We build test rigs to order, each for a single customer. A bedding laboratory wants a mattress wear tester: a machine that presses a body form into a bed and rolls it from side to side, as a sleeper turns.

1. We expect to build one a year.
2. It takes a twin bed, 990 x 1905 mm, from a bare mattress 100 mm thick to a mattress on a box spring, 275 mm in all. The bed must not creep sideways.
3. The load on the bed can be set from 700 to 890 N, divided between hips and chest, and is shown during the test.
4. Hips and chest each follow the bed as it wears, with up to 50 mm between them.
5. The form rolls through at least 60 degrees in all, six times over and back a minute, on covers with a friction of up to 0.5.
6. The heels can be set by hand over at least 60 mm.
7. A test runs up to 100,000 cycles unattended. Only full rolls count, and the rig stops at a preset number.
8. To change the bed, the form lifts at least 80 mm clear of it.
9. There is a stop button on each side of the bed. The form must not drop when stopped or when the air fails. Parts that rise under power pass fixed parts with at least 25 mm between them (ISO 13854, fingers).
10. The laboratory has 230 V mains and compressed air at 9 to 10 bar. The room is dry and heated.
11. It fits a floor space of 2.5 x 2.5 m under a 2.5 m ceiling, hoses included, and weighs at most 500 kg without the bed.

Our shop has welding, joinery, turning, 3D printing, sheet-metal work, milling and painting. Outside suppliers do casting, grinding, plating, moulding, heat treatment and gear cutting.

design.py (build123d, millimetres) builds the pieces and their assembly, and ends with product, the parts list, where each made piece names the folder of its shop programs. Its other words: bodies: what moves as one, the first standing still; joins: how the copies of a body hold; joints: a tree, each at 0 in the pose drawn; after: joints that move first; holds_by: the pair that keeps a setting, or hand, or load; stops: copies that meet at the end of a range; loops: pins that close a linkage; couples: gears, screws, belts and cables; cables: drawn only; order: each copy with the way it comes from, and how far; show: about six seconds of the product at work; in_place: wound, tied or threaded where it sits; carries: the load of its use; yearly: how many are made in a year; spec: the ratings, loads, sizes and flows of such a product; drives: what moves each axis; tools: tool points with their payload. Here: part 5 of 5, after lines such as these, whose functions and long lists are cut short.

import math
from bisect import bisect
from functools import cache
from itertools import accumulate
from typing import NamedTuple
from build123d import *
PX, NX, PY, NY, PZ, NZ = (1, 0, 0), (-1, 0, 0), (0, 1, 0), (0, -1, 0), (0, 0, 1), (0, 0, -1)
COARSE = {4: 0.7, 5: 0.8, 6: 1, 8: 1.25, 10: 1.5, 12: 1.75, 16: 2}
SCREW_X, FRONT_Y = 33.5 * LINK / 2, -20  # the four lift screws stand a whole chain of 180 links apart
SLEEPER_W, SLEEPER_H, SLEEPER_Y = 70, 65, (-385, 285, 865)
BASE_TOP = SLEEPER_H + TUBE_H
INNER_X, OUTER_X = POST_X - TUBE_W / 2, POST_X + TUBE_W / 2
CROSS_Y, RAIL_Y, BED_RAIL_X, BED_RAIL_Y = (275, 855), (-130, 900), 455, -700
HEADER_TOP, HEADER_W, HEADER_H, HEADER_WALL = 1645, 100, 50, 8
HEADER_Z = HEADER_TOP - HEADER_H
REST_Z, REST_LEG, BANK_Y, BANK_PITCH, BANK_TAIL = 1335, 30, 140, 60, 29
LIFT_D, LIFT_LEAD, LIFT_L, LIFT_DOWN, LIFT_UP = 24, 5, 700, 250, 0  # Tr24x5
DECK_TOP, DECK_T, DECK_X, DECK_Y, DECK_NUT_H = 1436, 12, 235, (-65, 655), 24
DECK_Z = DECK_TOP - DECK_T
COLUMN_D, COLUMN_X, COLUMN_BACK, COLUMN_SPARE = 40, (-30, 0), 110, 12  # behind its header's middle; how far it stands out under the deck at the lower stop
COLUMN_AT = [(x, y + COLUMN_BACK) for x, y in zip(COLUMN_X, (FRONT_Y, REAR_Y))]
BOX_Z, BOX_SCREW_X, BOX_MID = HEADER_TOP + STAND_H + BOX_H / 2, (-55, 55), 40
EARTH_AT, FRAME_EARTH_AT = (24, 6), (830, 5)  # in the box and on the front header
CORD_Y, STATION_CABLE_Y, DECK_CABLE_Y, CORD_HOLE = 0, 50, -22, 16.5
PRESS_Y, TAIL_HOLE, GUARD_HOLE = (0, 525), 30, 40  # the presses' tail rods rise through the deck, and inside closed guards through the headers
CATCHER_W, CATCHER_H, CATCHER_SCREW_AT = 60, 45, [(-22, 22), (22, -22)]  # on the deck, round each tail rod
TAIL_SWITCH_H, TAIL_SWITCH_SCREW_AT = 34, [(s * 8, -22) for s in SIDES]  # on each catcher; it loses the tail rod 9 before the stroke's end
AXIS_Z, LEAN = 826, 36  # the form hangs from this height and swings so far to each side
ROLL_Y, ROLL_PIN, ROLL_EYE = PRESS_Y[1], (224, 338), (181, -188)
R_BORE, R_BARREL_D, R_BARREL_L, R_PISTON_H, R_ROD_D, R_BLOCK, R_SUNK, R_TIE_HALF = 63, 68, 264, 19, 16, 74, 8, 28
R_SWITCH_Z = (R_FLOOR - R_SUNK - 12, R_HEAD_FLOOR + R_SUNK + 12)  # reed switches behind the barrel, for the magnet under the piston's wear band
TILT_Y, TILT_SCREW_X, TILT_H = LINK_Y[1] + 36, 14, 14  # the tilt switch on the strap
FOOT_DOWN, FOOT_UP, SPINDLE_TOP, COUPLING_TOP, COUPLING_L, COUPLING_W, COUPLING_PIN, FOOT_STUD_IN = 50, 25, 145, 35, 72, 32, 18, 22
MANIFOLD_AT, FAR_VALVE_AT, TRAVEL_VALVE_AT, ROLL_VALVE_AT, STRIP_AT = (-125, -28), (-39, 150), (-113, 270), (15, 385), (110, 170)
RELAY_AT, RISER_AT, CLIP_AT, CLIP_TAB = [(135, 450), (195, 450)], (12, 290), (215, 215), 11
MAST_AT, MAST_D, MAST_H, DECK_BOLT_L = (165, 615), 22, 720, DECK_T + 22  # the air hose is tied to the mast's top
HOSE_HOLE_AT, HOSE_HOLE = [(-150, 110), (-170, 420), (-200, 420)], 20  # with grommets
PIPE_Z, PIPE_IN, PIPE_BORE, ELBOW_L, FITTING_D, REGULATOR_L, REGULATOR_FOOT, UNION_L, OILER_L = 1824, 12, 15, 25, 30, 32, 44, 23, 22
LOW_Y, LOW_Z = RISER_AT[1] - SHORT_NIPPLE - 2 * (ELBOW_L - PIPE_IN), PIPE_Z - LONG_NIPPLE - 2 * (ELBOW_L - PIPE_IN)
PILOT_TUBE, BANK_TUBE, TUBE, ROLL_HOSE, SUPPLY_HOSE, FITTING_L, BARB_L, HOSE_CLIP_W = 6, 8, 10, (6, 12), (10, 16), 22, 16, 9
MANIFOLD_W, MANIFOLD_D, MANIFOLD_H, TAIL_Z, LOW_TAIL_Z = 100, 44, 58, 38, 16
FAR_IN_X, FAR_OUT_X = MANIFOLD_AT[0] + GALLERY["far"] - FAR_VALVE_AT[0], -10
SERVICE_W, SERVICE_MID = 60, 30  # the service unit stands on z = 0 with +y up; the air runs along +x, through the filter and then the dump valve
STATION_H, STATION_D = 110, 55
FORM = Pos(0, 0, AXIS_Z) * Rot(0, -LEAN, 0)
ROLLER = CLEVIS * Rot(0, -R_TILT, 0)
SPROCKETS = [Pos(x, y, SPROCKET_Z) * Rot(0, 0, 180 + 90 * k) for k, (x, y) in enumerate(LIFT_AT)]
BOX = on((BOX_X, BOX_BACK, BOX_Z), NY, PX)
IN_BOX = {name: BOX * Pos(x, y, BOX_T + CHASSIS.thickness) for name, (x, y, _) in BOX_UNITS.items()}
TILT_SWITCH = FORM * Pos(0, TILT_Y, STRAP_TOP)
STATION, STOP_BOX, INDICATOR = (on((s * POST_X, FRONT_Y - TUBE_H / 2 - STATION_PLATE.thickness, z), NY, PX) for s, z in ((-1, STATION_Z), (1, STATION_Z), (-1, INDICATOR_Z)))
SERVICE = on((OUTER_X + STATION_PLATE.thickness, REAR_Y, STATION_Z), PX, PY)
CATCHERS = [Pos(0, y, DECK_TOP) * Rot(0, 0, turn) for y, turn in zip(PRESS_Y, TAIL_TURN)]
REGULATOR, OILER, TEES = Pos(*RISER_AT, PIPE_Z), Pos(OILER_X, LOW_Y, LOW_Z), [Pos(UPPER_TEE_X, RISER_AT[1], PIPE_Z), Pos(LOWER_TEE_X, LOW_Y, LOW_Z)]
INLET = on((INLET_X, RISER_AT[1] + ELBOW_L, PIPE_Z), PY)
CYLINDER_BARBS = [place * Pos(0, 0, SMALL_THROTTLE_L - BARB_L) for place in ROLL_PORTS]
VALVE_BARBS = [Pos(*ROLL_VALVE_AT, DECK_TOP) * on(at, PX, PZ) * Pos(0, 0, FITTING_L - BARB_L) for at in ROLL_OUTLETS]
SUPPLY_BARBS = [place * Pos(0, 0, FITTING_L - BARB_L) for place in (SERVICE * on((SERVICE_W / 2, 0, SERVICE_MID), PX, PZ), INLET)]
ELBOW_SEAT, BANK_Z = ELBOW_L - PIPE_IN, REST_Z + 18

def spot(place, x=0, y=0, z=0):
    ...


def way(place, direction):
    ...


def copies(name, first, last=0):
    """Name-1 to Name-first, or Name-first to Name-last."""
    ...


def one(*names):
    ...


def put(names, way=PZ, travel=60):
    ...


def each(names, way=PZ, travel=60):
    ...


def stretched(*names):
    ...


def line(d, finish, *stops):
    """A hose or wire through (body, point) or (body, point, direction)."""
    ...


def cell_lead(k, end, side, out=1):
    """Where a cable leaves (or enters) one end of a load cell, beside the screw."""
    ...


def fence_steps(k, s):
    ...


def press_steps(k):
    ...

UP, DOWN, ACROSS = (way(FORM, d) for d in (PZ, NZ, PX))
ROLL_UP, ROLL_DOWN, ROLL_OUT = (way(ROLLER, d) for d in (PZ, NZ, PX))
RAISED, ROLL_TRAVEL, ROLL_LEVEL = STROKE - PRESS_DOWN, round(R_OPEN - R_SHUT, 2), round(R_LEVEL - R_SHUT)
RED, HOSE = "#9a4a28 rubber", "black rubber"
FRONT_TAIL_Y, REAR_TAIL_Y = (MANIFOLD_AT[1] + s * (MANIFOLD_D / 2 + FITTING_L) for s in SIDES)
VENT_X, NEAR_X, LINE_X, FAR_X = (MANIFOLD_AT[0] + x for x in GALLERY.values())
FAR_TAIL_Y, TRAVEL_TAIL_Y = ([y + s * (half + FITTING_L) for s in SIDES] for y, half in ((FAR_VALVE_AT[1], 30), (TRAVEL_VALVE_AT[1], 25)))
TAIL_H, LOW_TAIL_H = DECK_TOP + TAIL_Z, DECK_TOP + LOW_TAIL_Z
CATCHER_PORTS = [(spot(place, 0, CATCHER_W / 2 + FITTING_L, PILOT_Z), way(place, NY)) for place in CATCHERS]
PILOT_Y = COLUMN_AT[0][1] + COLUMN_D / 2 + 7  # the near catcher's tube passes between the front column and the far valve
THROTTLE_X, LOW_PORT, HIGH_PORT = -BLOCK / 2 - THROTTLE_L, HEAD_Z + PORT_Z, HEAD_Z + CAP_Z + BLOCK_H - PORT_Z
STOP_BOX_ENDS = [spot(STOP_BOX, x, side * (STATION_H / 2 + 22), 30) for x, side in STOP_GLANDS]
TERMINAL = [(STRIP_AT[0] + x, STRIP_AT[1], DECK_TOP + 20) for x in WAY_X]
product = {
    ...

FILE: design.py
    "couples": [
        *[{"follows": f"lift nut {k}", "drive": "handwheel", "between": [f"Sprocket-{k + 1}", "Sprocket-1"], "belt": "Chain-1"} for k in (1, 2, 3)],
        *[{"follows": "deck height", "drive": f"lift nut {k}", "ratio": -LIFT_LEAD / 360, "between": [f"Lift screw-{k + 1}", f"Lift nut-{k}"]} for k in (1, 2, 3)],
        {"follows": "deck height", "drive": "handwheel", "ratio": -LIFT_LEAD / 360, "between": ["Lift screw-1", "Wheel nut-1"]},
        {"follows": "foot adjuster", "drive": "foot knob", "ratio": -COARSE[16] / 360, "between": ["Spindle-1", "Knob-1"]},
    ],
    "stops": [
        {"joint": "deck height", "at": LIFT_UP, "between": ["Stop collar-1", "Front header-1"]}, {"joint": "deck height", "at": -LIFT_DOWN, "between": ["Stop collar-2", "Wheel keeper-1"]},
        {"joint": "foot adjuster", "at": FOOT_UP, "between": ["Spindle-1", "Knob-1"]}, {"joint": "foot adjuster", "at": -FOOT_DOWN, "between": ["Stop washer-1", "Knob-1"]},
    ],
    # The load is dead weight: 99 kg move with the rods, 510 N on the near one and 465 N on the far. The caps only breathe, and each press takes off 7.4 N for every 10 mbar under its piston:
    # 90 and 25 mbar leave 445 N at each rod, 220 and 155 mbar 350 N. The indicator shows the bed's load, with the friction of bushes and seals, which adds as a rod rises and takes off as it sinks.
    # Lift air is set to 1.2 bar, 880 N a rod; at its regulator's top, 2 bar, a press lifts 1450 N.
    # The roll cylinder pulls 2330 N and pushes 2490 N at 8 bar, on a lever of 252 as drawn and 112 at the far end: 261 N m at least, against 192 N m at 890 N and a friction of 0.5.
    "drives": [
        {"joint": "near press", "by": ["Press barrel-1", "Press piston-1"], "rated": 1450, "peak": 1450, "speed": 60, "brake": True},
        {"joint": "far press", "by": ["Press barrel-2", "Press piston-2"], "rated": 1450, "peak": 1450, "speed": 60, "brake": True},
        {"joint": "roll stroke", "by": ["Roll barrel-1", "Roll piston-1"], "rated": 2330, "peak": 2490, "speed": 150},
    ],
    "tools": [{"on": f"Rod block-{k + 1}", "at": [0, y, AXIS_Z], "payload_kg": 45} for k, y in enumerate(PRESS_Y)],  # half of a 90 kg sleeper each
    # Mains: 230 V 0.3 A, by the cord through its gland to the switch and fuse, then in a sheathed cable to the transformer. Its earth goes to the stud in the box, and on to the frame's own screw.
    # Control: 24 V, fused 2.5 A, 2.2 A drawn, the load indicator's 0.13 A with it; the six load cells are wired in parallel to the indicator.
    # The start button latches the stop relay. Either stop button, one on each front post, or the tilt switch drops it; start, held down, bridges the tilt switch. That relay feeds the dump valve (0.42 A) and all that follows.
    # The form rises only while a button is held. Raise feeds the travel valve's lift coil (0.13 A). Run pulls in valve relay 1, whose instant contact feeds that coil too, through the break side of a delayed contact.
    # So the heads are filled, and the air takes the form off the catchers before these open. Held for 5 s, that contact changes over to the valve's other coil and the timer, and the second delayed contact holds the relay in.
    # The raise button, the counter at its preset number, or either tail switch drops it, and the form stays where it is.
    # The timer waits 10 s for the form to sink onto the bed, then feeds the near and far valve (0.33 A each), and by its two cams the roll valve's two coils (0.33 A) in turn: over and back in 10 s.
    # The roll switches set and reset valve relay 2, which has its delay at 0 and steps the counter, so only whole rolls count.
    # Twelve cores to the deck's strip: return, 24 V, run, raise, hold line, timer, near and far valve, two cams, counter, two for the tilt switch. Twelve to the stop box, of which ten go on to the station and two to the dump valve.
    # Shop air, 9 to 10 bar: filter with water trap, soft-start dump valve, main regulator at 8 bar, tee. Oiled air goes from the lubricator to the roll valve alone.
    # Dry air goes from the tee to the line gallery, and on to the regulator block and the travel valve, which gives lift air, or opens both rod catchers, or at rest vents both. The presses are greased for life.
    # The near and far valve each join a head to its balance regulator in a test, and else, through a needle for each way, to the lift air's line.
    # The rods rise at 60 mm/s near and 45 far, and sink on the escaping air at 45 near and 55 far: the near rod is up first and leaves last, so the shoulder tips away from the back beam.
    # The throttles at the presses' ports stand wide open, so they don't damp the rods as these rise and sink in a roll.
    # So a stop vents both sides of both pistons: nothing pushes up, the catchers hold both rods from sinking, at any height and with no air, and the roll valve's closed centre holds the lean.
    "cables": [
        line(SUPPLY_HOSE[1], HOSE, ("frame", spot(SUPPLY_BARBS[0], z=BARB_L), PY), ("frame", (1050, 720, 1080), NZ), ("frame", (1070, 770, 300), NZ), ("frame", (1060, 1050, 8), PY), ("frame", (400, 1480, 8), NX),
             ("frame", (200, 1330, 8), NY), ("frame", (215, 1215, 200), PZ), ("frame", (255, 1200, 980)), ("frame", (290, 1195, 1500)), ("frame", (335, 1150, 2030)), ("frame", (280, 900, 2230)),
             ("deck", (*MAST_AT, DECK_TOP + MAST_H + 9), (-0.6, -0.8, 0)), ("deck", (42, 465, 2030), NZ), ("deck", (38, 462, 1900), NZ), ("deck", (-35, 425, PIPE_Z), (-1, -0.6, 0)), ("deck", spot(SUPPLY_BARBS[1], z=BARB_L), NY)),
        # Line air
        line(TUBE, RED, ("deck", spot(OILER, -OILER_L - FITTING_L), NX), ("deck", (-135, LOW_Y - 10, LOW_Z - 55), NZ), ("deck", (-125, 270, 1580)), ("deck", (-100, 365, 1492)),
             ("deck", (ROLL_VALVE_AT[0] - 42 - FITTING_L, ROLL_VALVE_AT[1], DECK_TOP + 30), PX)),
        line(TUBE, HOSE, ("deck", spot(TEES[1], 0, 0, -ELBOW_L - FITTING_L), NZ), ("deck", (-40, 195, 1612)), ("deck", (LINE_X, 108, 1582), (0, -1, -0.4)), ("deck", (LINE_X, 64, 1524), NZ),
             ("deck", (LINE_X, REAR_TAIL_Y, TAIL_H), NY)),
        # Straight along the deck: line air to the travel valve, its lift air to the near and the far valve, and the far gallery to the far valve
        *[line(TUBE, HOSE, ("deck", (x, a, LOW_TAIL_H), PY), ("deck", (x, b, LOW_TAIL_H), PY))
          for x, a, b in ((LINE_X, REAR_TAIL_Y, TRAVEL_TAIL_Y[0]), (NEAR_X, REAR_TAIL_Y, TRAVEL_TAIL_Y[0]), (FAR_X, FAR_TAIL_Y[1], TRAVEL_TAIL_Y[0]), (FAR_X, REAR_TAIL_Y, FAR_TAIL_Y[0]))],
        # From the travel valve to the rod catchers
        line(PILOT_TUBE, "white plastic", ("deck", (LINE_X, TRAVEL_TAIL_Y[0], TAIL_H), NY), ("deck", (LINE_X, PILOT_Y + 28, TAIL_H), NY), ("deck", (-84, PILOT_Y, TAIL_H), PX), ("deck", (COLUMN_X[0], PILOT_Y, TAIL_H), PX),
             ("deck", (0, COLUMN_AT[0][1], 1468), NY), ("deck", *CATCHER_PORTS[0])),
        line(PILOT_TUBE, "white plastic", ("deck", (LINE_X, TRAVEL_TAIL_Y[1], LOW_TAIL_H), PY), ("deck", (LINE_X, 460, LOW_TAIL_H), PY), ("deck", *CATCHER_PORTS[1])),
        # Each gallery's tube to the regulator block
        *[line(BANK_TUBE, RED, ("deck", (x, FRONT_TAIL_Y, TAIL_H), NY), ("deck", (x - 45, -112 - 12 * k, TAIL_H - 18), (-1, 0, -0.35)), ("deck", (-400, -70 - 12 * k, 1410 - 14 * k)),
               ("frame", (-700, BANK_Y + (1 - k) * BANK_PITCH - 40, 1340 - 10 * k)), ("frame", (FITTING_L - INNER_X, BANK_Y + (1 - k) * BANK_PITCH, BANK_Z - BANK_TAIL), NX)) for k, x in enumerate((NEAR_X, LINE_X, FAR_X))],
        # From the near and the far valve to the heads
        line(TUBE, RED, ("deck", (NEAR_X, REAR_TAIL_Y, TAIL_H), PY), ("deck", (HOSE_HOLE_AT[0][0], HOSE_HOLE_AT[0][1] - 36, TAIL_H + 2), PY), ("deck", (*HOSE_HOLE_AT[0], DECK_TOP + 4), NZ), ("deck", (*HOSE_HOLE_AT[0], DECK_Z - 4), NZ),
             ("deck", (-175, 85, 1345)), ("deck", (-258, 25, 1225), NZ), ("deck", (THROTTLE_X, PRESS_Y[0], LOW_PORT), PX)),
        line(TUBE, HOSE, ("deck", (FAR_VALVE_AT[0] + FAR_OUT_X, FAR_TAIL_Y[1], LOW_TAIL_H), PY), ("deck", (-42, 285, LOW_TAIL_H), PY), ("deck", (-110, 338, 1474), (-1, 0.2, 0.4)),
             ("deck", (HOSE_HOLE_AT[1][0], HOSE_HOLE_AT[1][1] - 35, 1486), (0, 1, -0.3)), ("deck", (*HOSE_HOLE_AT[1], DECK_TOP + 4), NZ), ("deck", (*HOSE_HOLE_AT[1], DECK_Z - 4), NZ),
             ("deck", (-215, 480, LOW_PORT + 60), (0, 0.5, -1)), ("deck", (THROTTLE_X, PRESS_Y[1], LOW_PORT), PX)),
        # From the vent gallery to the caps
        line(TUBE, RED, ("deck", (VENT_X, REAR_TAIL_Y, TAIL_H), PY), ("deck", (-208, 62, 1484), NX), ("deck", (-262, 35, 1440), NZ), ("deck", (-210, 0, HIGH_PORT - 18), PX), ("deck", (THROTTLE_X, PRESS_Y[0], HIGH_PORT), PX)),
        line(TUBE, HOSE, ("deck", (VENT_X, REAR_TAIL_Y, LOW_TAIL_H), PY), ("deck", (-190, 120, LOW_TAIL_H)), ("deck", (-200, 300, 1475)), ("deck", (HOSE_HOLE_AT[2][0], HOSE_HOLE_AT[2][1] - 35, 1490), (0, 1, -0.3)),
             ("deck", (*HOSE_HOLE_AT[2], DECK_TOP + 4), NZ), ("deck", (*HOSE_HOLE_AT[2], DECK_Z - 4), NZ), ("deck", (-200, 475, HIGH_PORT - 35), PY), ("deck", (THROTTLE_X, PRESS_Y[1], HIGH_PORT), PX)),
        # Roll air, to the cap and the head
        line(ROLL_HOSE[1], HOSE, ("deck", spot(VALVE_BARBS[0], z=BARB_L), PX), ("deck", (215, 402, 1470), PX), ("deck", (285, 465, 1442)), ("deck", (365, ROLL_Y, 1343)), ("roll cylinder", (488, ROLL_Y, 1196), NZ),
             ("roll cylinder", (432, ROLL_Y, 1130), NX), ("roll cylinder", spot(CYLINDER_BARBS[0], z=BARB_L), way(ROLLER, NX))),
        line(ROLL_HOSE[1], HOSE, ("deck", spot(VALVE_BARBS[1], z=BARB_L), PX), ("deck", (222, 378, 1470), PX), ("deck", (312, 445, 1442)), ("deck", (424, 490, 1300)), ("roll cylinder", (580, ROLL_Y - 15, 1000), NZ),
             ("roll cylinder", (500, ROLL_Y, 895), (-1, 0, -0.2)), ("roll cylinder", spot(CYLINDER_BARBS[1], z=BARB_L), way(ROLLER, NX))),

        line(7, HOSE, ("frame", (1150, 250, 4), NX), ("frame", (1080, 150, 200), PZ), ("frame", (1060, 60, 1550), PZ), ("frame", spot(BOX, 190, CORD_Y, BOX_MID), NX), ("frame", spot(BOX, 74, CORD_Y, BOX_MID), NX), ("frame", spot(IN_BOX["fuse"], 0, -25, 8), PZ)),
        line(3, "green and yellow plastic", ("frame", spot(IN_BOX["fuse"], -18, -16, 8), NX), ("frame", spot(BOX, 16, 24, 16)), ("frame", spot(BOX, *EARTH_AT, 8), PY)),
        line(3, "green and yellow plastic", ("frame", spot(BOX, *EARTH_AT, -4), PY), ("frame", (740, 50, 1730)), ("frame", (815, 25, 1680)), ("frame", (*FRAME_EARTH_AT, HEADER_TOP + 4.5), NZ)),
        line(5, "grey plastic", ("frame", spot(IN_BOX["fuse"], -12, -20, 16), NY), ("frame", spot(BOX, 32, 5, 66)), ("frame", spot(IN_BOX["transformer"], -10, 22, 52), PY)),
        *[line(2.5, finish, ("frame", spot(IN_BOX[a], p[0] + dx, *p[1:]), NY), ("frame", spot(BOX, middle[0] + dx, *middle[1:])), ("frame", spot(IN_BOX[b], q[0] + dx, *q[1:]), PY))
          for finishes, a, p, middle, b, q in (
              (("red plastic", "grey plastic"), "transformer", (-25, -15, 40), (0, -70, 76), "relay", (17, -15, 24)), (("white plastic", "grey plastic"), "relay", (-17, 15, 24), (-66, -38, 80), "timer", (-39, -39, 52)),
              (("white plastic", "grey plastic"), "timer", (39, -39, 52), (0, -14, 84), "counter", (17, -9, 66)), (("red plastic", "red plastic"), "counter", (-17, -9, 66), (-60, -52, 84), "relay", (-17, -15, 24)))
          for finish, dx in zip(finishes, (-2, 2))],
        line(7, "grey plastic", ("frame", STOP_BOX_ENDS[1], PZ), ("frame", (1035, FRONT_Y - 40, 1640), PZ), ("frame", spot(BOX, 190, STATION_CABLE_Y, BOX_MID), NX), ("frame", spot(BOX, 74, STATION_CABLE_Y, BOX_MID), NX),
             ("frame", spot(BOX, 22, 10, 74)), ("frame", spot(BOX, 2, -40, 66)), ("frame", spot(IN_BOX["relay"], 18, 15, 24), PY)),
        line(6, "grey plastic", ("frame", STOP_BOX_ENDS[0], PZ), ("frame", (820, -92, 1510)), ("frame", (740, -54, 1580)), ("frame", (660, -54, HEADER_Z + 8), NX), ("frame", (-660, -54, HEADER_Z + 8), NX),  # inside the header
             ("frame", (-740, -54, 1580)), ("frame", (-830, -92, 1510)), ("frame", spot(STATION, 0, STATION_H / 2 + 22, 30), NZ)),
        line(5, "grey plastic", ("frame", STOP_BOX_ENDS[2], NZ), ("frame", (1020, -70, 1075), PY), ("frame", (1030, 200, 1200)), ("frame", (1040, 470, 1335), PY), ("frame", spot(SERVICE, -8, 76, SERVICE_MID), NZ)),
        line(7, "white plastic", ("frame", spot(IN_BOX["timer"], -30, -44, BOX_MID - 3), NZ), ("frame", spot(BOX, -76, DECK_CABLE_Y, BOX_MID), NX), ("frame", spot(BOX, -115, DECK_CABLE_Y, BOX_MID), NX), ("frame", (515, 50, 1690)),
             ("frame", (460, 120, 1612), (-1, 0.6, -0.1)), ("frame", (388, 165, 1595)), ("deck", (350, 330, 1520)), ("deck", (290, 395, 1485), NX),  # slack for the deck's travel
             ("deck", (CLIP_AT[0] + 5, 290, DECK_TOP + 12)), ("deck", (CLIP_AT[0], CLIP_AT[1] + 12, DECK_TOP + 5), NY), ("deck", (CLIP_AT[0], CLIP_AT[1] - 12, DECK_TOP + 5), NY), ("deck", (195, 170, 1485), NX), ("deck", TERMINAL[11], NZ)),
        line(4, "#e8b04a plastic", ("deck", TERMINAL[0], PZ), ("deck", (20, 75, 1505)), ("deck", (-50, 50, 1505)), ("deck", (MANIFOLD_AT[0] + 32, MANIFOLD_AT[1] + 34, DECK_TOP + MANIFOLD_H + 32), NY)),
        line(4, "red plastic", ("deck", TERMINAL[1], PZ), ("deck", (70, 140, 1530)), ("deck", (FAR_VALVE_AT[0] + 70, FAR_VALVE_AT[1], DECK_TOP + 110), NX)),
        line(4, "#e8b04a plastic", ("deck", TERMINAL[2], PZ), ("deck", (80, 240, 1535)), ("deck", (45, 310, 1525)), ("deck", (ROLL_VALVE_AT[0], ROLL_VALVE_AT[1] - 46, DECK_TOP + 82), PY)),
        line(4, "red plastic", ("deck", TERMINAL[3], PZ), ("deck", (60, 230, 1505)), ("deck", (TRAVEL_VALVE_AT[0] + 62, TRAVEL_VALVE_AT[1], DECK_TOP + 65), NX)),
        line(4, "red plastic", ("deck", TERMINAL[4], PZ), ("deck", (95, 80, 1520)), ("deck", (65, -5, 1505)), ("deck", spot(CATCHERS[0], 14, -22, CATCHER_H + TAIL_SWITCH_H / 2), NX)),
        *[line(5, "white plastic", ("deck", TERMINAL[5 + 2 * k], PZ), ("deck", (x - 5, 290, 1500 + 30 * k)), ("deck", (x, 375, 1500)), ("deck", (x, y - 28, DECK_TOP + 40), PY)) for k, (x, y) in enumerate(RELAY_AT)],
        line(4, "red plastic", ("deck", TERMINAL[8], PZ), ("deck", (135, 235, 1545)), ("deck", (85, 400, 1520)), ("deck", spot(CATCHERS[1], -14, -22, CATCHER_H + TAIL_SWITCH_H / 2), PY)),
        line(6, HOSE, ("deck", TERMINAL[9], PZ), ("deck", (200, 205, 1505)), ("deck", (268, 295, 1440), (0, 0.4, -1)), ("deck", (275, 580, 1400), PY), ("deck", (185, 720, 1335), (-0.3, 0, -1)),  # slack for the rod's stroke
             ("far rod", (228, 655, 1185), (0.2, -0.6, -1)), ("roll cylinder", spot(ROLLER, 20, R_TIE_HALF + 11, R_SWITCH_Z[0]), NY)),
        line(4, "grey plastic", ("deck", TERMINAL[10], PZ), ("deck", (212, 196, 1518)), ("deck", (280, 288, 1440), (0, 0.4, -1)), ("deck", (286, 590, 1396), PY), ("deck", (175, 738, 1325), (-0.3, 0, -1)),
             ("far rod", (146, 652, 1130), NZ), ("far rod", (128, 652, 960)), ("far rod", (62, 636, 832), (-0.3, -1, -0.6)), ("carrier", spot(TILT_SWITCH, 0, 55, 25)), ("carrier", spot(TILT_SWITCH, 0, 14, TILT_H / 2), NY)),
        line(4, HOSE, *(("roll cylinder", spot(ROLLER, 20, R_TIE_HALF + 8, z + end), ROLL_DOWN) for z, end in zip(R_SWITCH_Z, (-10, 10)))),
        # The load cells, from right to left and along the left side, on to the indicator, and its supply
        line(4, "grey plastic", cell_lead(1, 1, 1), ("frame", (415, -320, BASE_TOP + 4), NX), ("frame", (250, -365, SLEEPER_H + 2), NX), ("frame", (-250, -365, SLEEPER_H + 2), NX),
             ("frame", (-415, -320, BASE_TOP + 4), NX), cell_lead(0, 1, -1, -1)),
        *[line(4, "grey plastic", cell_lead(k + 1, -1, 1), ("frame", (0, y + 11, BASE_TOP + 2), NX), cell_lead(k, 1, 1, -1)) for k, y in zip((2, 4), CROSS_Y)],
        line(4, "grey plastic", cell_lead(0, 1, 1), ("frame", (-450, 100, BASE_TOP + 3)), ("frame", (-375, 238, BASE_TOP + 5), PY), cell_lead(2, 1, -1, -1)),
        line(4, "grey plastic", cell_lead(4, -1, -1), ("frame", (-560, CROSS_Y[1] - 11, BASE_TOP + 4), NX), ("frame", (-610, 780, BASE_TOP), NY), ("frame", (-610, 350, BASE_TOP), NY),
             ("frame", (-560, CROSS_Y[0] + 11, BASE_TOP + 4), PX), cell_lead(2, -1, 1, -1)),
        line(4, "grey plastic", cell_lead(2, -1, -1), ("frame", (-850, CROSS_Y[0] - 11, BASE_TOP + 2), NX), ("frame", (-925, 60, 200)), ("frame", (-945, -100, 420), PZ), ("frame", spot(INDICATOR, 0, -STATION_H / 2 - 22, 30), PZ)),
        line(5, "grey plastic", ("frame", spot(STATION, 0, -STATION_H / 2 - 22, 30), NZ), ("frame", spot(INDICATOR, 0, STATION_H / 2 + 22, 30), NZ)),
    ],
    "order": [
        put(copies("Sleeper", 3)),
        {"group": "frame", "steps": [
            put(copies("Cross beam", 2)), put("Base rail-1", NX), put("Base rail-2", PX), put(copies("Bed rail", 2), NY), put(copies("Screw lug", 4), PY), put(copies("Screw lug", 5, 6), PZ, 120), put(copies("Post", 4)),
            put(copies("Cleat", 2), PX), put(copies("Cleat", 3, 4), NX), put("Post lug-1", NX), put("Post lug-2", PX), put(copies("Back spacer", 2), PY), put(["Hose rest-1", "Station plate-3"], PX), put(copies("Station plate", 2) + ["Station plate-4"], NY),
            put(one("Front header", "Rear header")), put(copies("Gusset", 4), NY), put(copies("Header tie", 2), NZ), put(copies("Column lug", 2), PY)]},
        put("@frame", PZ, 100), put(copies("Sleeper screw", 4), PZ, 120), put("Back beam-1", PY), put(copies("Back bolt", 2), PY), put("Name plate-1", NY), put("Regulator bank-1", NX), put(copies("Bank screw", 2), PX),
        put(one("Control station", "Stop button"), NY), put(one("Stop box", "Second stop button"), NY), put("Load indicator-1", NY), put(copies("Station screw", 4) + copies("Station screw", 7, 8), NY),
        put(one("Dump valve", "Dump valve coil", "Air filter"), PX), put(copies("Station screw", 5, 6), PX), *each(one("Supply hose end", "Supply hose clip"), PY), put("Earth lock washer-2"), put(["Frame earth screw-1", *copies("Header screw", 4)]),
        put(copies("Load cell", 6)), put(copies("Load cell screw", 12)), *fence_steps(0, -1), *fence_steps(1, 1),
        *press_steps(1), *press_steps(2),
        {"group": "deck", "steps": [
            put("Deck-1"), put(copies("Column bush", 2)), put(one("Manifold", "Near valve")), put(copies("Near valve screw", 2)),
            put(one("Far valve", "Travel valve", "Roll valve", "Terminal strip", "Guide bushing", "Cable clip") + copies("Valve relay", 2)), put(copies("Grommet", 3), PZ, 30),
            put(copies("Unit screw", 14), NZ), put(copies("Bushing screw", 4) + one("Clip screw")), put("@press 1", NZ, 120), put("@press 2", NZ, 120), put(copies("Mounting nut", 8)),
            put(copies("Rod catcher", 2), PZ, 100), put(copies("Catcher screw", 4)), put(copies("Tail switch", 2)), put(copies("Guard foot", 2)), put(copies("Tail switch screw", 4)), put(copies("Roll hose end", 2), PX, 30), put(copies("Roll hose clip", 2), PX, 30),
            put(copies("Flange washer", 8), NZ, 5), put(copies("Flange screw", 8), NZ, 30), put("Press rating plate-1", NY),
            put(copies("Lift screw", 4)), put(copies("Lower deck nut", 4), NZ), put(copies("Upper deck nut", 4), PZ, 680), put("Stop collar-1", PZ, 520)]},
        {"put": ["@deck"], "path": [[0, 0, -520], [0, -1200, 0]]},
        put(copies("Thrust bearing", 4), PZ, 480), put(["Wheel nut-1", *copies("Lift nut", 3)], PZ, 480), put(copies("Sprocket", 4), PZ, 480),
        *[put(f"Hub screw-{k + 1}", way(place, PX), 30) for k, place in enumerate(SPROCKETS)], {"put": ["Chain-1"], "in_place": "wound"},
        put("Handwheel-1", PZ, 450), put("Hub screw-5", NX, 30), put(["Wheel keeper-1", *copies("Keeper", 3)], PZ, 480),
        {"group": "guard", "steps": [put("Chain guard-1"), put("Chain slipper-1", PX), put(copies("Slipper screw", 2), PX)]}, put("@guard", NX, 100),
        put(copies("Keeper screw", 10), NZ, 70), put(copies("Play screw", 4)), put("Stop collar-2", PZ, 160), *each(one("Chain tensioner", "Tensioner washer", "Tensioner bolt")),
        put(copies("Guide column", 2), NZ, 500), put(copies("Column screw", 2)),
        put("Vernier-1", PY), put(copies("Vernier screw", 2), PY), put("Height scale-1", PZ, 260), put(copies("Scale screw", 2)),
        put("Hose mast-1", PZ, 700), {"group": "riser", "steps": [put("Riser-1"), put("Riser nut-1", NZ)]}, put("@riser", PZ, 360), put(copies("Mast nut", 2), NZ),
        put(one("Regulator body", "Regulator bell")), put("Regulator gauge-1", NX), put("Long nipple-2", NX), put("Elbow-4", NX), put("Air inlet-1", PY), *each(["Supply hose end-2", "Supply hose clip-2"], PY),
        *each(one("Close nipple", "Tee", "Upper pipe", "Elbow"), PX), put("Pipe plug-1", NZ), put("Short nipple-1", NY), put("Elbow-2", NY), put("Long nipple-1", NZ), {"put": ["Elbow-3"], "path": [[0, 0, -15], [1000, 0, 0]]},
        *each(["Short nipple-2", "Union-1", "Lower pipe-1", "Tee-2", "Close nipple-2", one("Lubricator", "Lubricator bowl")], NX), {"put": ["Branch fitting-1"], "path": [[0, 0, -20], [0, -60, 0], [0, 0, 600]]},
        put("Box stand-1"), put("Timer box-1"), put("Chassis-1", NY, 100), put("Earth screw-1", PY), put("Earth lock washer-1", NY, 100), put("Earth nut-1", NY, 100), put(copies("Box screw", 2), PZ, 45), put(copies("Cord gland", 2), PX), put("Cord gland-3", NX),
        {"put": copies("Gland nut", 2), "path": [[-35, 0, 0], [0, -80, 0]]}, {"put": ["Gland nut-3"], "path": [[35, 0, 0], [0, -80, 0]]}, put(one("Timer", "Timer dial"), NY, 100), put(one("Cycle counter", "Stop relay", "Transformer"), NY, 100),
        {"put": ["Fuse block-1"], "path": [[-15, 0, 0], [0, -100, 0]]}, put(copies("Chassis screw", 10), PY),
        put(copies("Rod block", 2), NZ), put(copies("Rod screw", 2), NZ, 120), put(copies("Rod guard", 2), PZ, 260), put("Guard screw-1", PX, 30), {"put": ["Guard screw-2"], "path": [[0, 30, 0], [-300, 0, 0], [0, 400, 0]]}, put(copies("Back plate sleeve", 2), PY), put("Back plate-1", PY), put(copies("Back plate bolt", 2), PY, 80),
        {"group": "gauge bar", "steps": [put("Gauge bar-1"), put("Gauge bar nut-1", PX)]}, put("@gauge bar", NX),
        {"group": "bracket", "steps": [
            {"group": "bracket weldment", "steps": [put("Bracket top-1"), *each(one("Rear cheek", "Front cheek"), NZ), put("Roll bracket-1", PY)]}, put("@bracket weldment"),
            put(copies("Spacer dowel", 2), NY), put(copies("Bracket dowel", 2), PY), put("Bracket spacer-1", NY, 80), put("Doubler-1", PY), put(copies("Doubler screw", 2), PY),
            put("Switch rail-1", NX), put(copies("Rail strap", 2), NY), put(copies("Rail screw", 4) + copies("Blanking screw", 5), NY), put("Guide block-1", PY), put(copies("Guide block screw", 4), PY, 80)]},
        put("@bracket", PY, 20), put(copies("Bracket screw", 4), PY, 100), put("Guide rod-1", PZ, 950), put("Guide screw-1", NZ, 100),
        {"group": "legs", "steps": [
            {"group": "hip stud", "steps": [put("Hip stud-1", UP), put("Hip collar-1", DOWN, 130), put("Hip collar screw-1", way(FORM, NX))]},
            put("Leg spine-1", UP), *each(["Foot stud-1", "@hip stud"], UP), put(copies("Spine pin", 2), ACROSS), put("Legs back-1", DOWN), put("Thigh lug-1", UP), put("Legs front-1", UP, 340),
            put("Feet-1", NY), put("Name plate-2", NY), put("Coupling-1", UP), put("Coupling screw-1", NY), put("Spindle-1", UP), put("Coupling pin-1", ACROSS)]},
        {"group": "torso", "steps": [
            put("Torso spine-1", UP), put(copies("Key pin", 2), UP), put("Chest stud-1", UP), put("Torso back-1", DOWN), put("Torso front-1", UP, 260), put(copies("Shoulder stud", 2), UP, 100),
            {"group": "shoulder bar", "steps": [put("Shoulder bar-1", UP), put("Key pin-3", UP), put("Roll lug-1", UP), put(copies("Roll lug bolt", 2), DOWN)]}, put("@shoulder bar", UP), put(copies("Shoulder screw", 2), UP, 130),
            {"group": "chest sleeve", "steps": [put("Chest sleeve-1", UP), put(copies("Long key pin", 2), UP)]}, put("@chest sleeve", UP)]},
        {"group": "form", "steps": [
            put("Beam-1", UP), put("Saddle-1", DOWN), put("Saddle screw-1", DOWN), put("Foot arm-1", NY), put(copies("Arm screw", 2), NY), put("Strap-1", UP), put(copies("Link", 2), UP), put(copies("Strap bolt", 2), UP),
            put("Arm cleat-1", UP), put(copies("Arm cleat screw", 2), PY), put("Link block-1", DOWN), put("Tilt switch-1", UP), put(copies("Tilt switch screw", 2), UP),
            put(copies("Eye nut", 2), UP), *each([[f"Eye-{k}", f"Eye ball-{k}"] for k in (1, 2)], UP),
            put("@legs", DOWN, 420), put("Cap nut-1", UP), put("@torso", DOWN, 120), put("Chest bolt-1", UP, 250),
            *each(one("Corbel", "Corbel screw"), ACROSS), put("Arm plate-1", UP, 150), put(copies("Arm plate screw", 3), UP), put("Knob-1", UP, 150), stretched("Knob circlip-1"), put("Knob brake-1", way(FORM, NX)),
            put("Spindle tail-1", UP), put("Stop washer-1", UP, 80), put("Stop nut-1", UP, 80)]},
        {"put": ["@form"], "path": [[0, -15, 0], [0, 0, -130], [0, -2000, 0]]}, put(copies("Pivot washer", 2), NX), put("Pivot spacer-1", NY), put(copies("Pivot pin", 2), NY, 70),
        {"group": "roll piston", "steps": [put("Roll rod-1", ROLL_UP), put("Roll piston-1", ROLL_UP), stretched("Piston magnet-1", *copies("Roll piston seal", 2)), {"put": ["Wear band-1"], "in_place": "wound"}]},
        {"group": "roll barrel", "steps": [put("Roll barrel-1", ROLL_UP), put("Roll rating plate-1", ROLL_OUT), stretched(*copies("Roll barrel O-ring", 2))]},
        {"group": "roll cap", "steps": [put("Roll cap-1", ROLL_UP), put(one("Tang bearing", "Tang ball"), NY), put("Roll bumper-1", ROLL_DOWN), put(copies("Roll tie rod", 4), ROLL_DOWN), put(copies("Roll switch", 2), ROLL_DOWN, 295)]},
        {"group": "roll cylinder", "steps": [
            {"group": "roll gland", "steps": [put("Roll gland-1", ROLL_UP), stretched(*one("Roll gland O-ring", "Roll rod seal", "Cushion seal"))]},
            put("Roll head-1", ROLL_UP), put("@roll gland", ROLL_UP, 80), put("@roll piston", ROLL_UP, 120), put("@roll barrel", ROLL_UP, 285), put("@roll cap", ROLL_UP, 315),
            put(copies("Roll tie nut", 4), ROLL_DOWN), put(copies("Roll throttle", 2), ROLL_OUT), put(copies("Roll hose end", 3, 4), ROLL_OUT), put(copies("Roll hose clip", 3, 4), ROLL_OUT),
            put("Rod end nut-1", ROLL_DOWN), put(one("Rod end", "Rod end ball"), ROLL_DOWN)]},
        put("@roll cylinder", ROLL_OUT, 300), put(["Tang spacer-1", *copies("Rod end spacer", 2)], PX), put("Cylinder pin-1", NY, 80), put("Rod end screw-1", NY),
        *[{"put": [name], "path": [[0, 30, 0], [200, 0, 0]]} for name in one("Cylinder pin washer", "Cylinder pin nut")],
        put("Bed board-1", NY, 2000), put("Box spring-1", NY, 2000), put("Trunk mattress-1", NY, 2000), put("Foot mattress-1", NY, 900),
    ],
    "show": [
        {"move": {"near press": RAISED, "far press": RAISED}, "seconds": 1.1},
        {"move": {"roll stroke": ROLL_LEVEL, "handwheel": 720, "foot knob": -1800}, "seconds": 1},
        {"move": {"near press": 50, "far press": 50}, "seconds": 0.8},
        {"move": {"roll stroke": ROLL_TRAVEL, "near press": 10, "far press": 10}, "seconds": 0.8},
        {"move": {"roll stroke": ROLL_LEVEL, "near press": 50, "far press": 50}, "seconds": 0.8},
        {"move": {"roll stroke": 0, "near press": 0, "far press": 0, "handwheel": 0, "foot knob": 0}, "seconds": 1.2},
    ],
    "carries": [{"on": one("Box spring"), "newtons": 890}],
    "spec": {
        "grams": 473000,
        "volts": 230, "watts": 60,
        "flows": [{"of": "air", "bar": 8, "in": spot(INLET, 0, 0, FITTING_L - 4), "out": mouth, "bore": 7} for mouth in (spot(OILER, 4 - OILER_L - FITTING_L), spot(TEES[1], 0, 0, 4 - ELBOW_L - FITTING_L))],
        "loads": [*({"in": barrel, "bar": 10} for barrel in copies("Press barrel", 2) + one("Roll barrel")), *({"on": back, "newtons": 500, "way": PZ} for back in one("Legs back", "Torso back")),
                  {"joint": "handwheel", "newton_metres": 10}, {"joint": "foot knob", "newton_metres": 3}],
    },
}
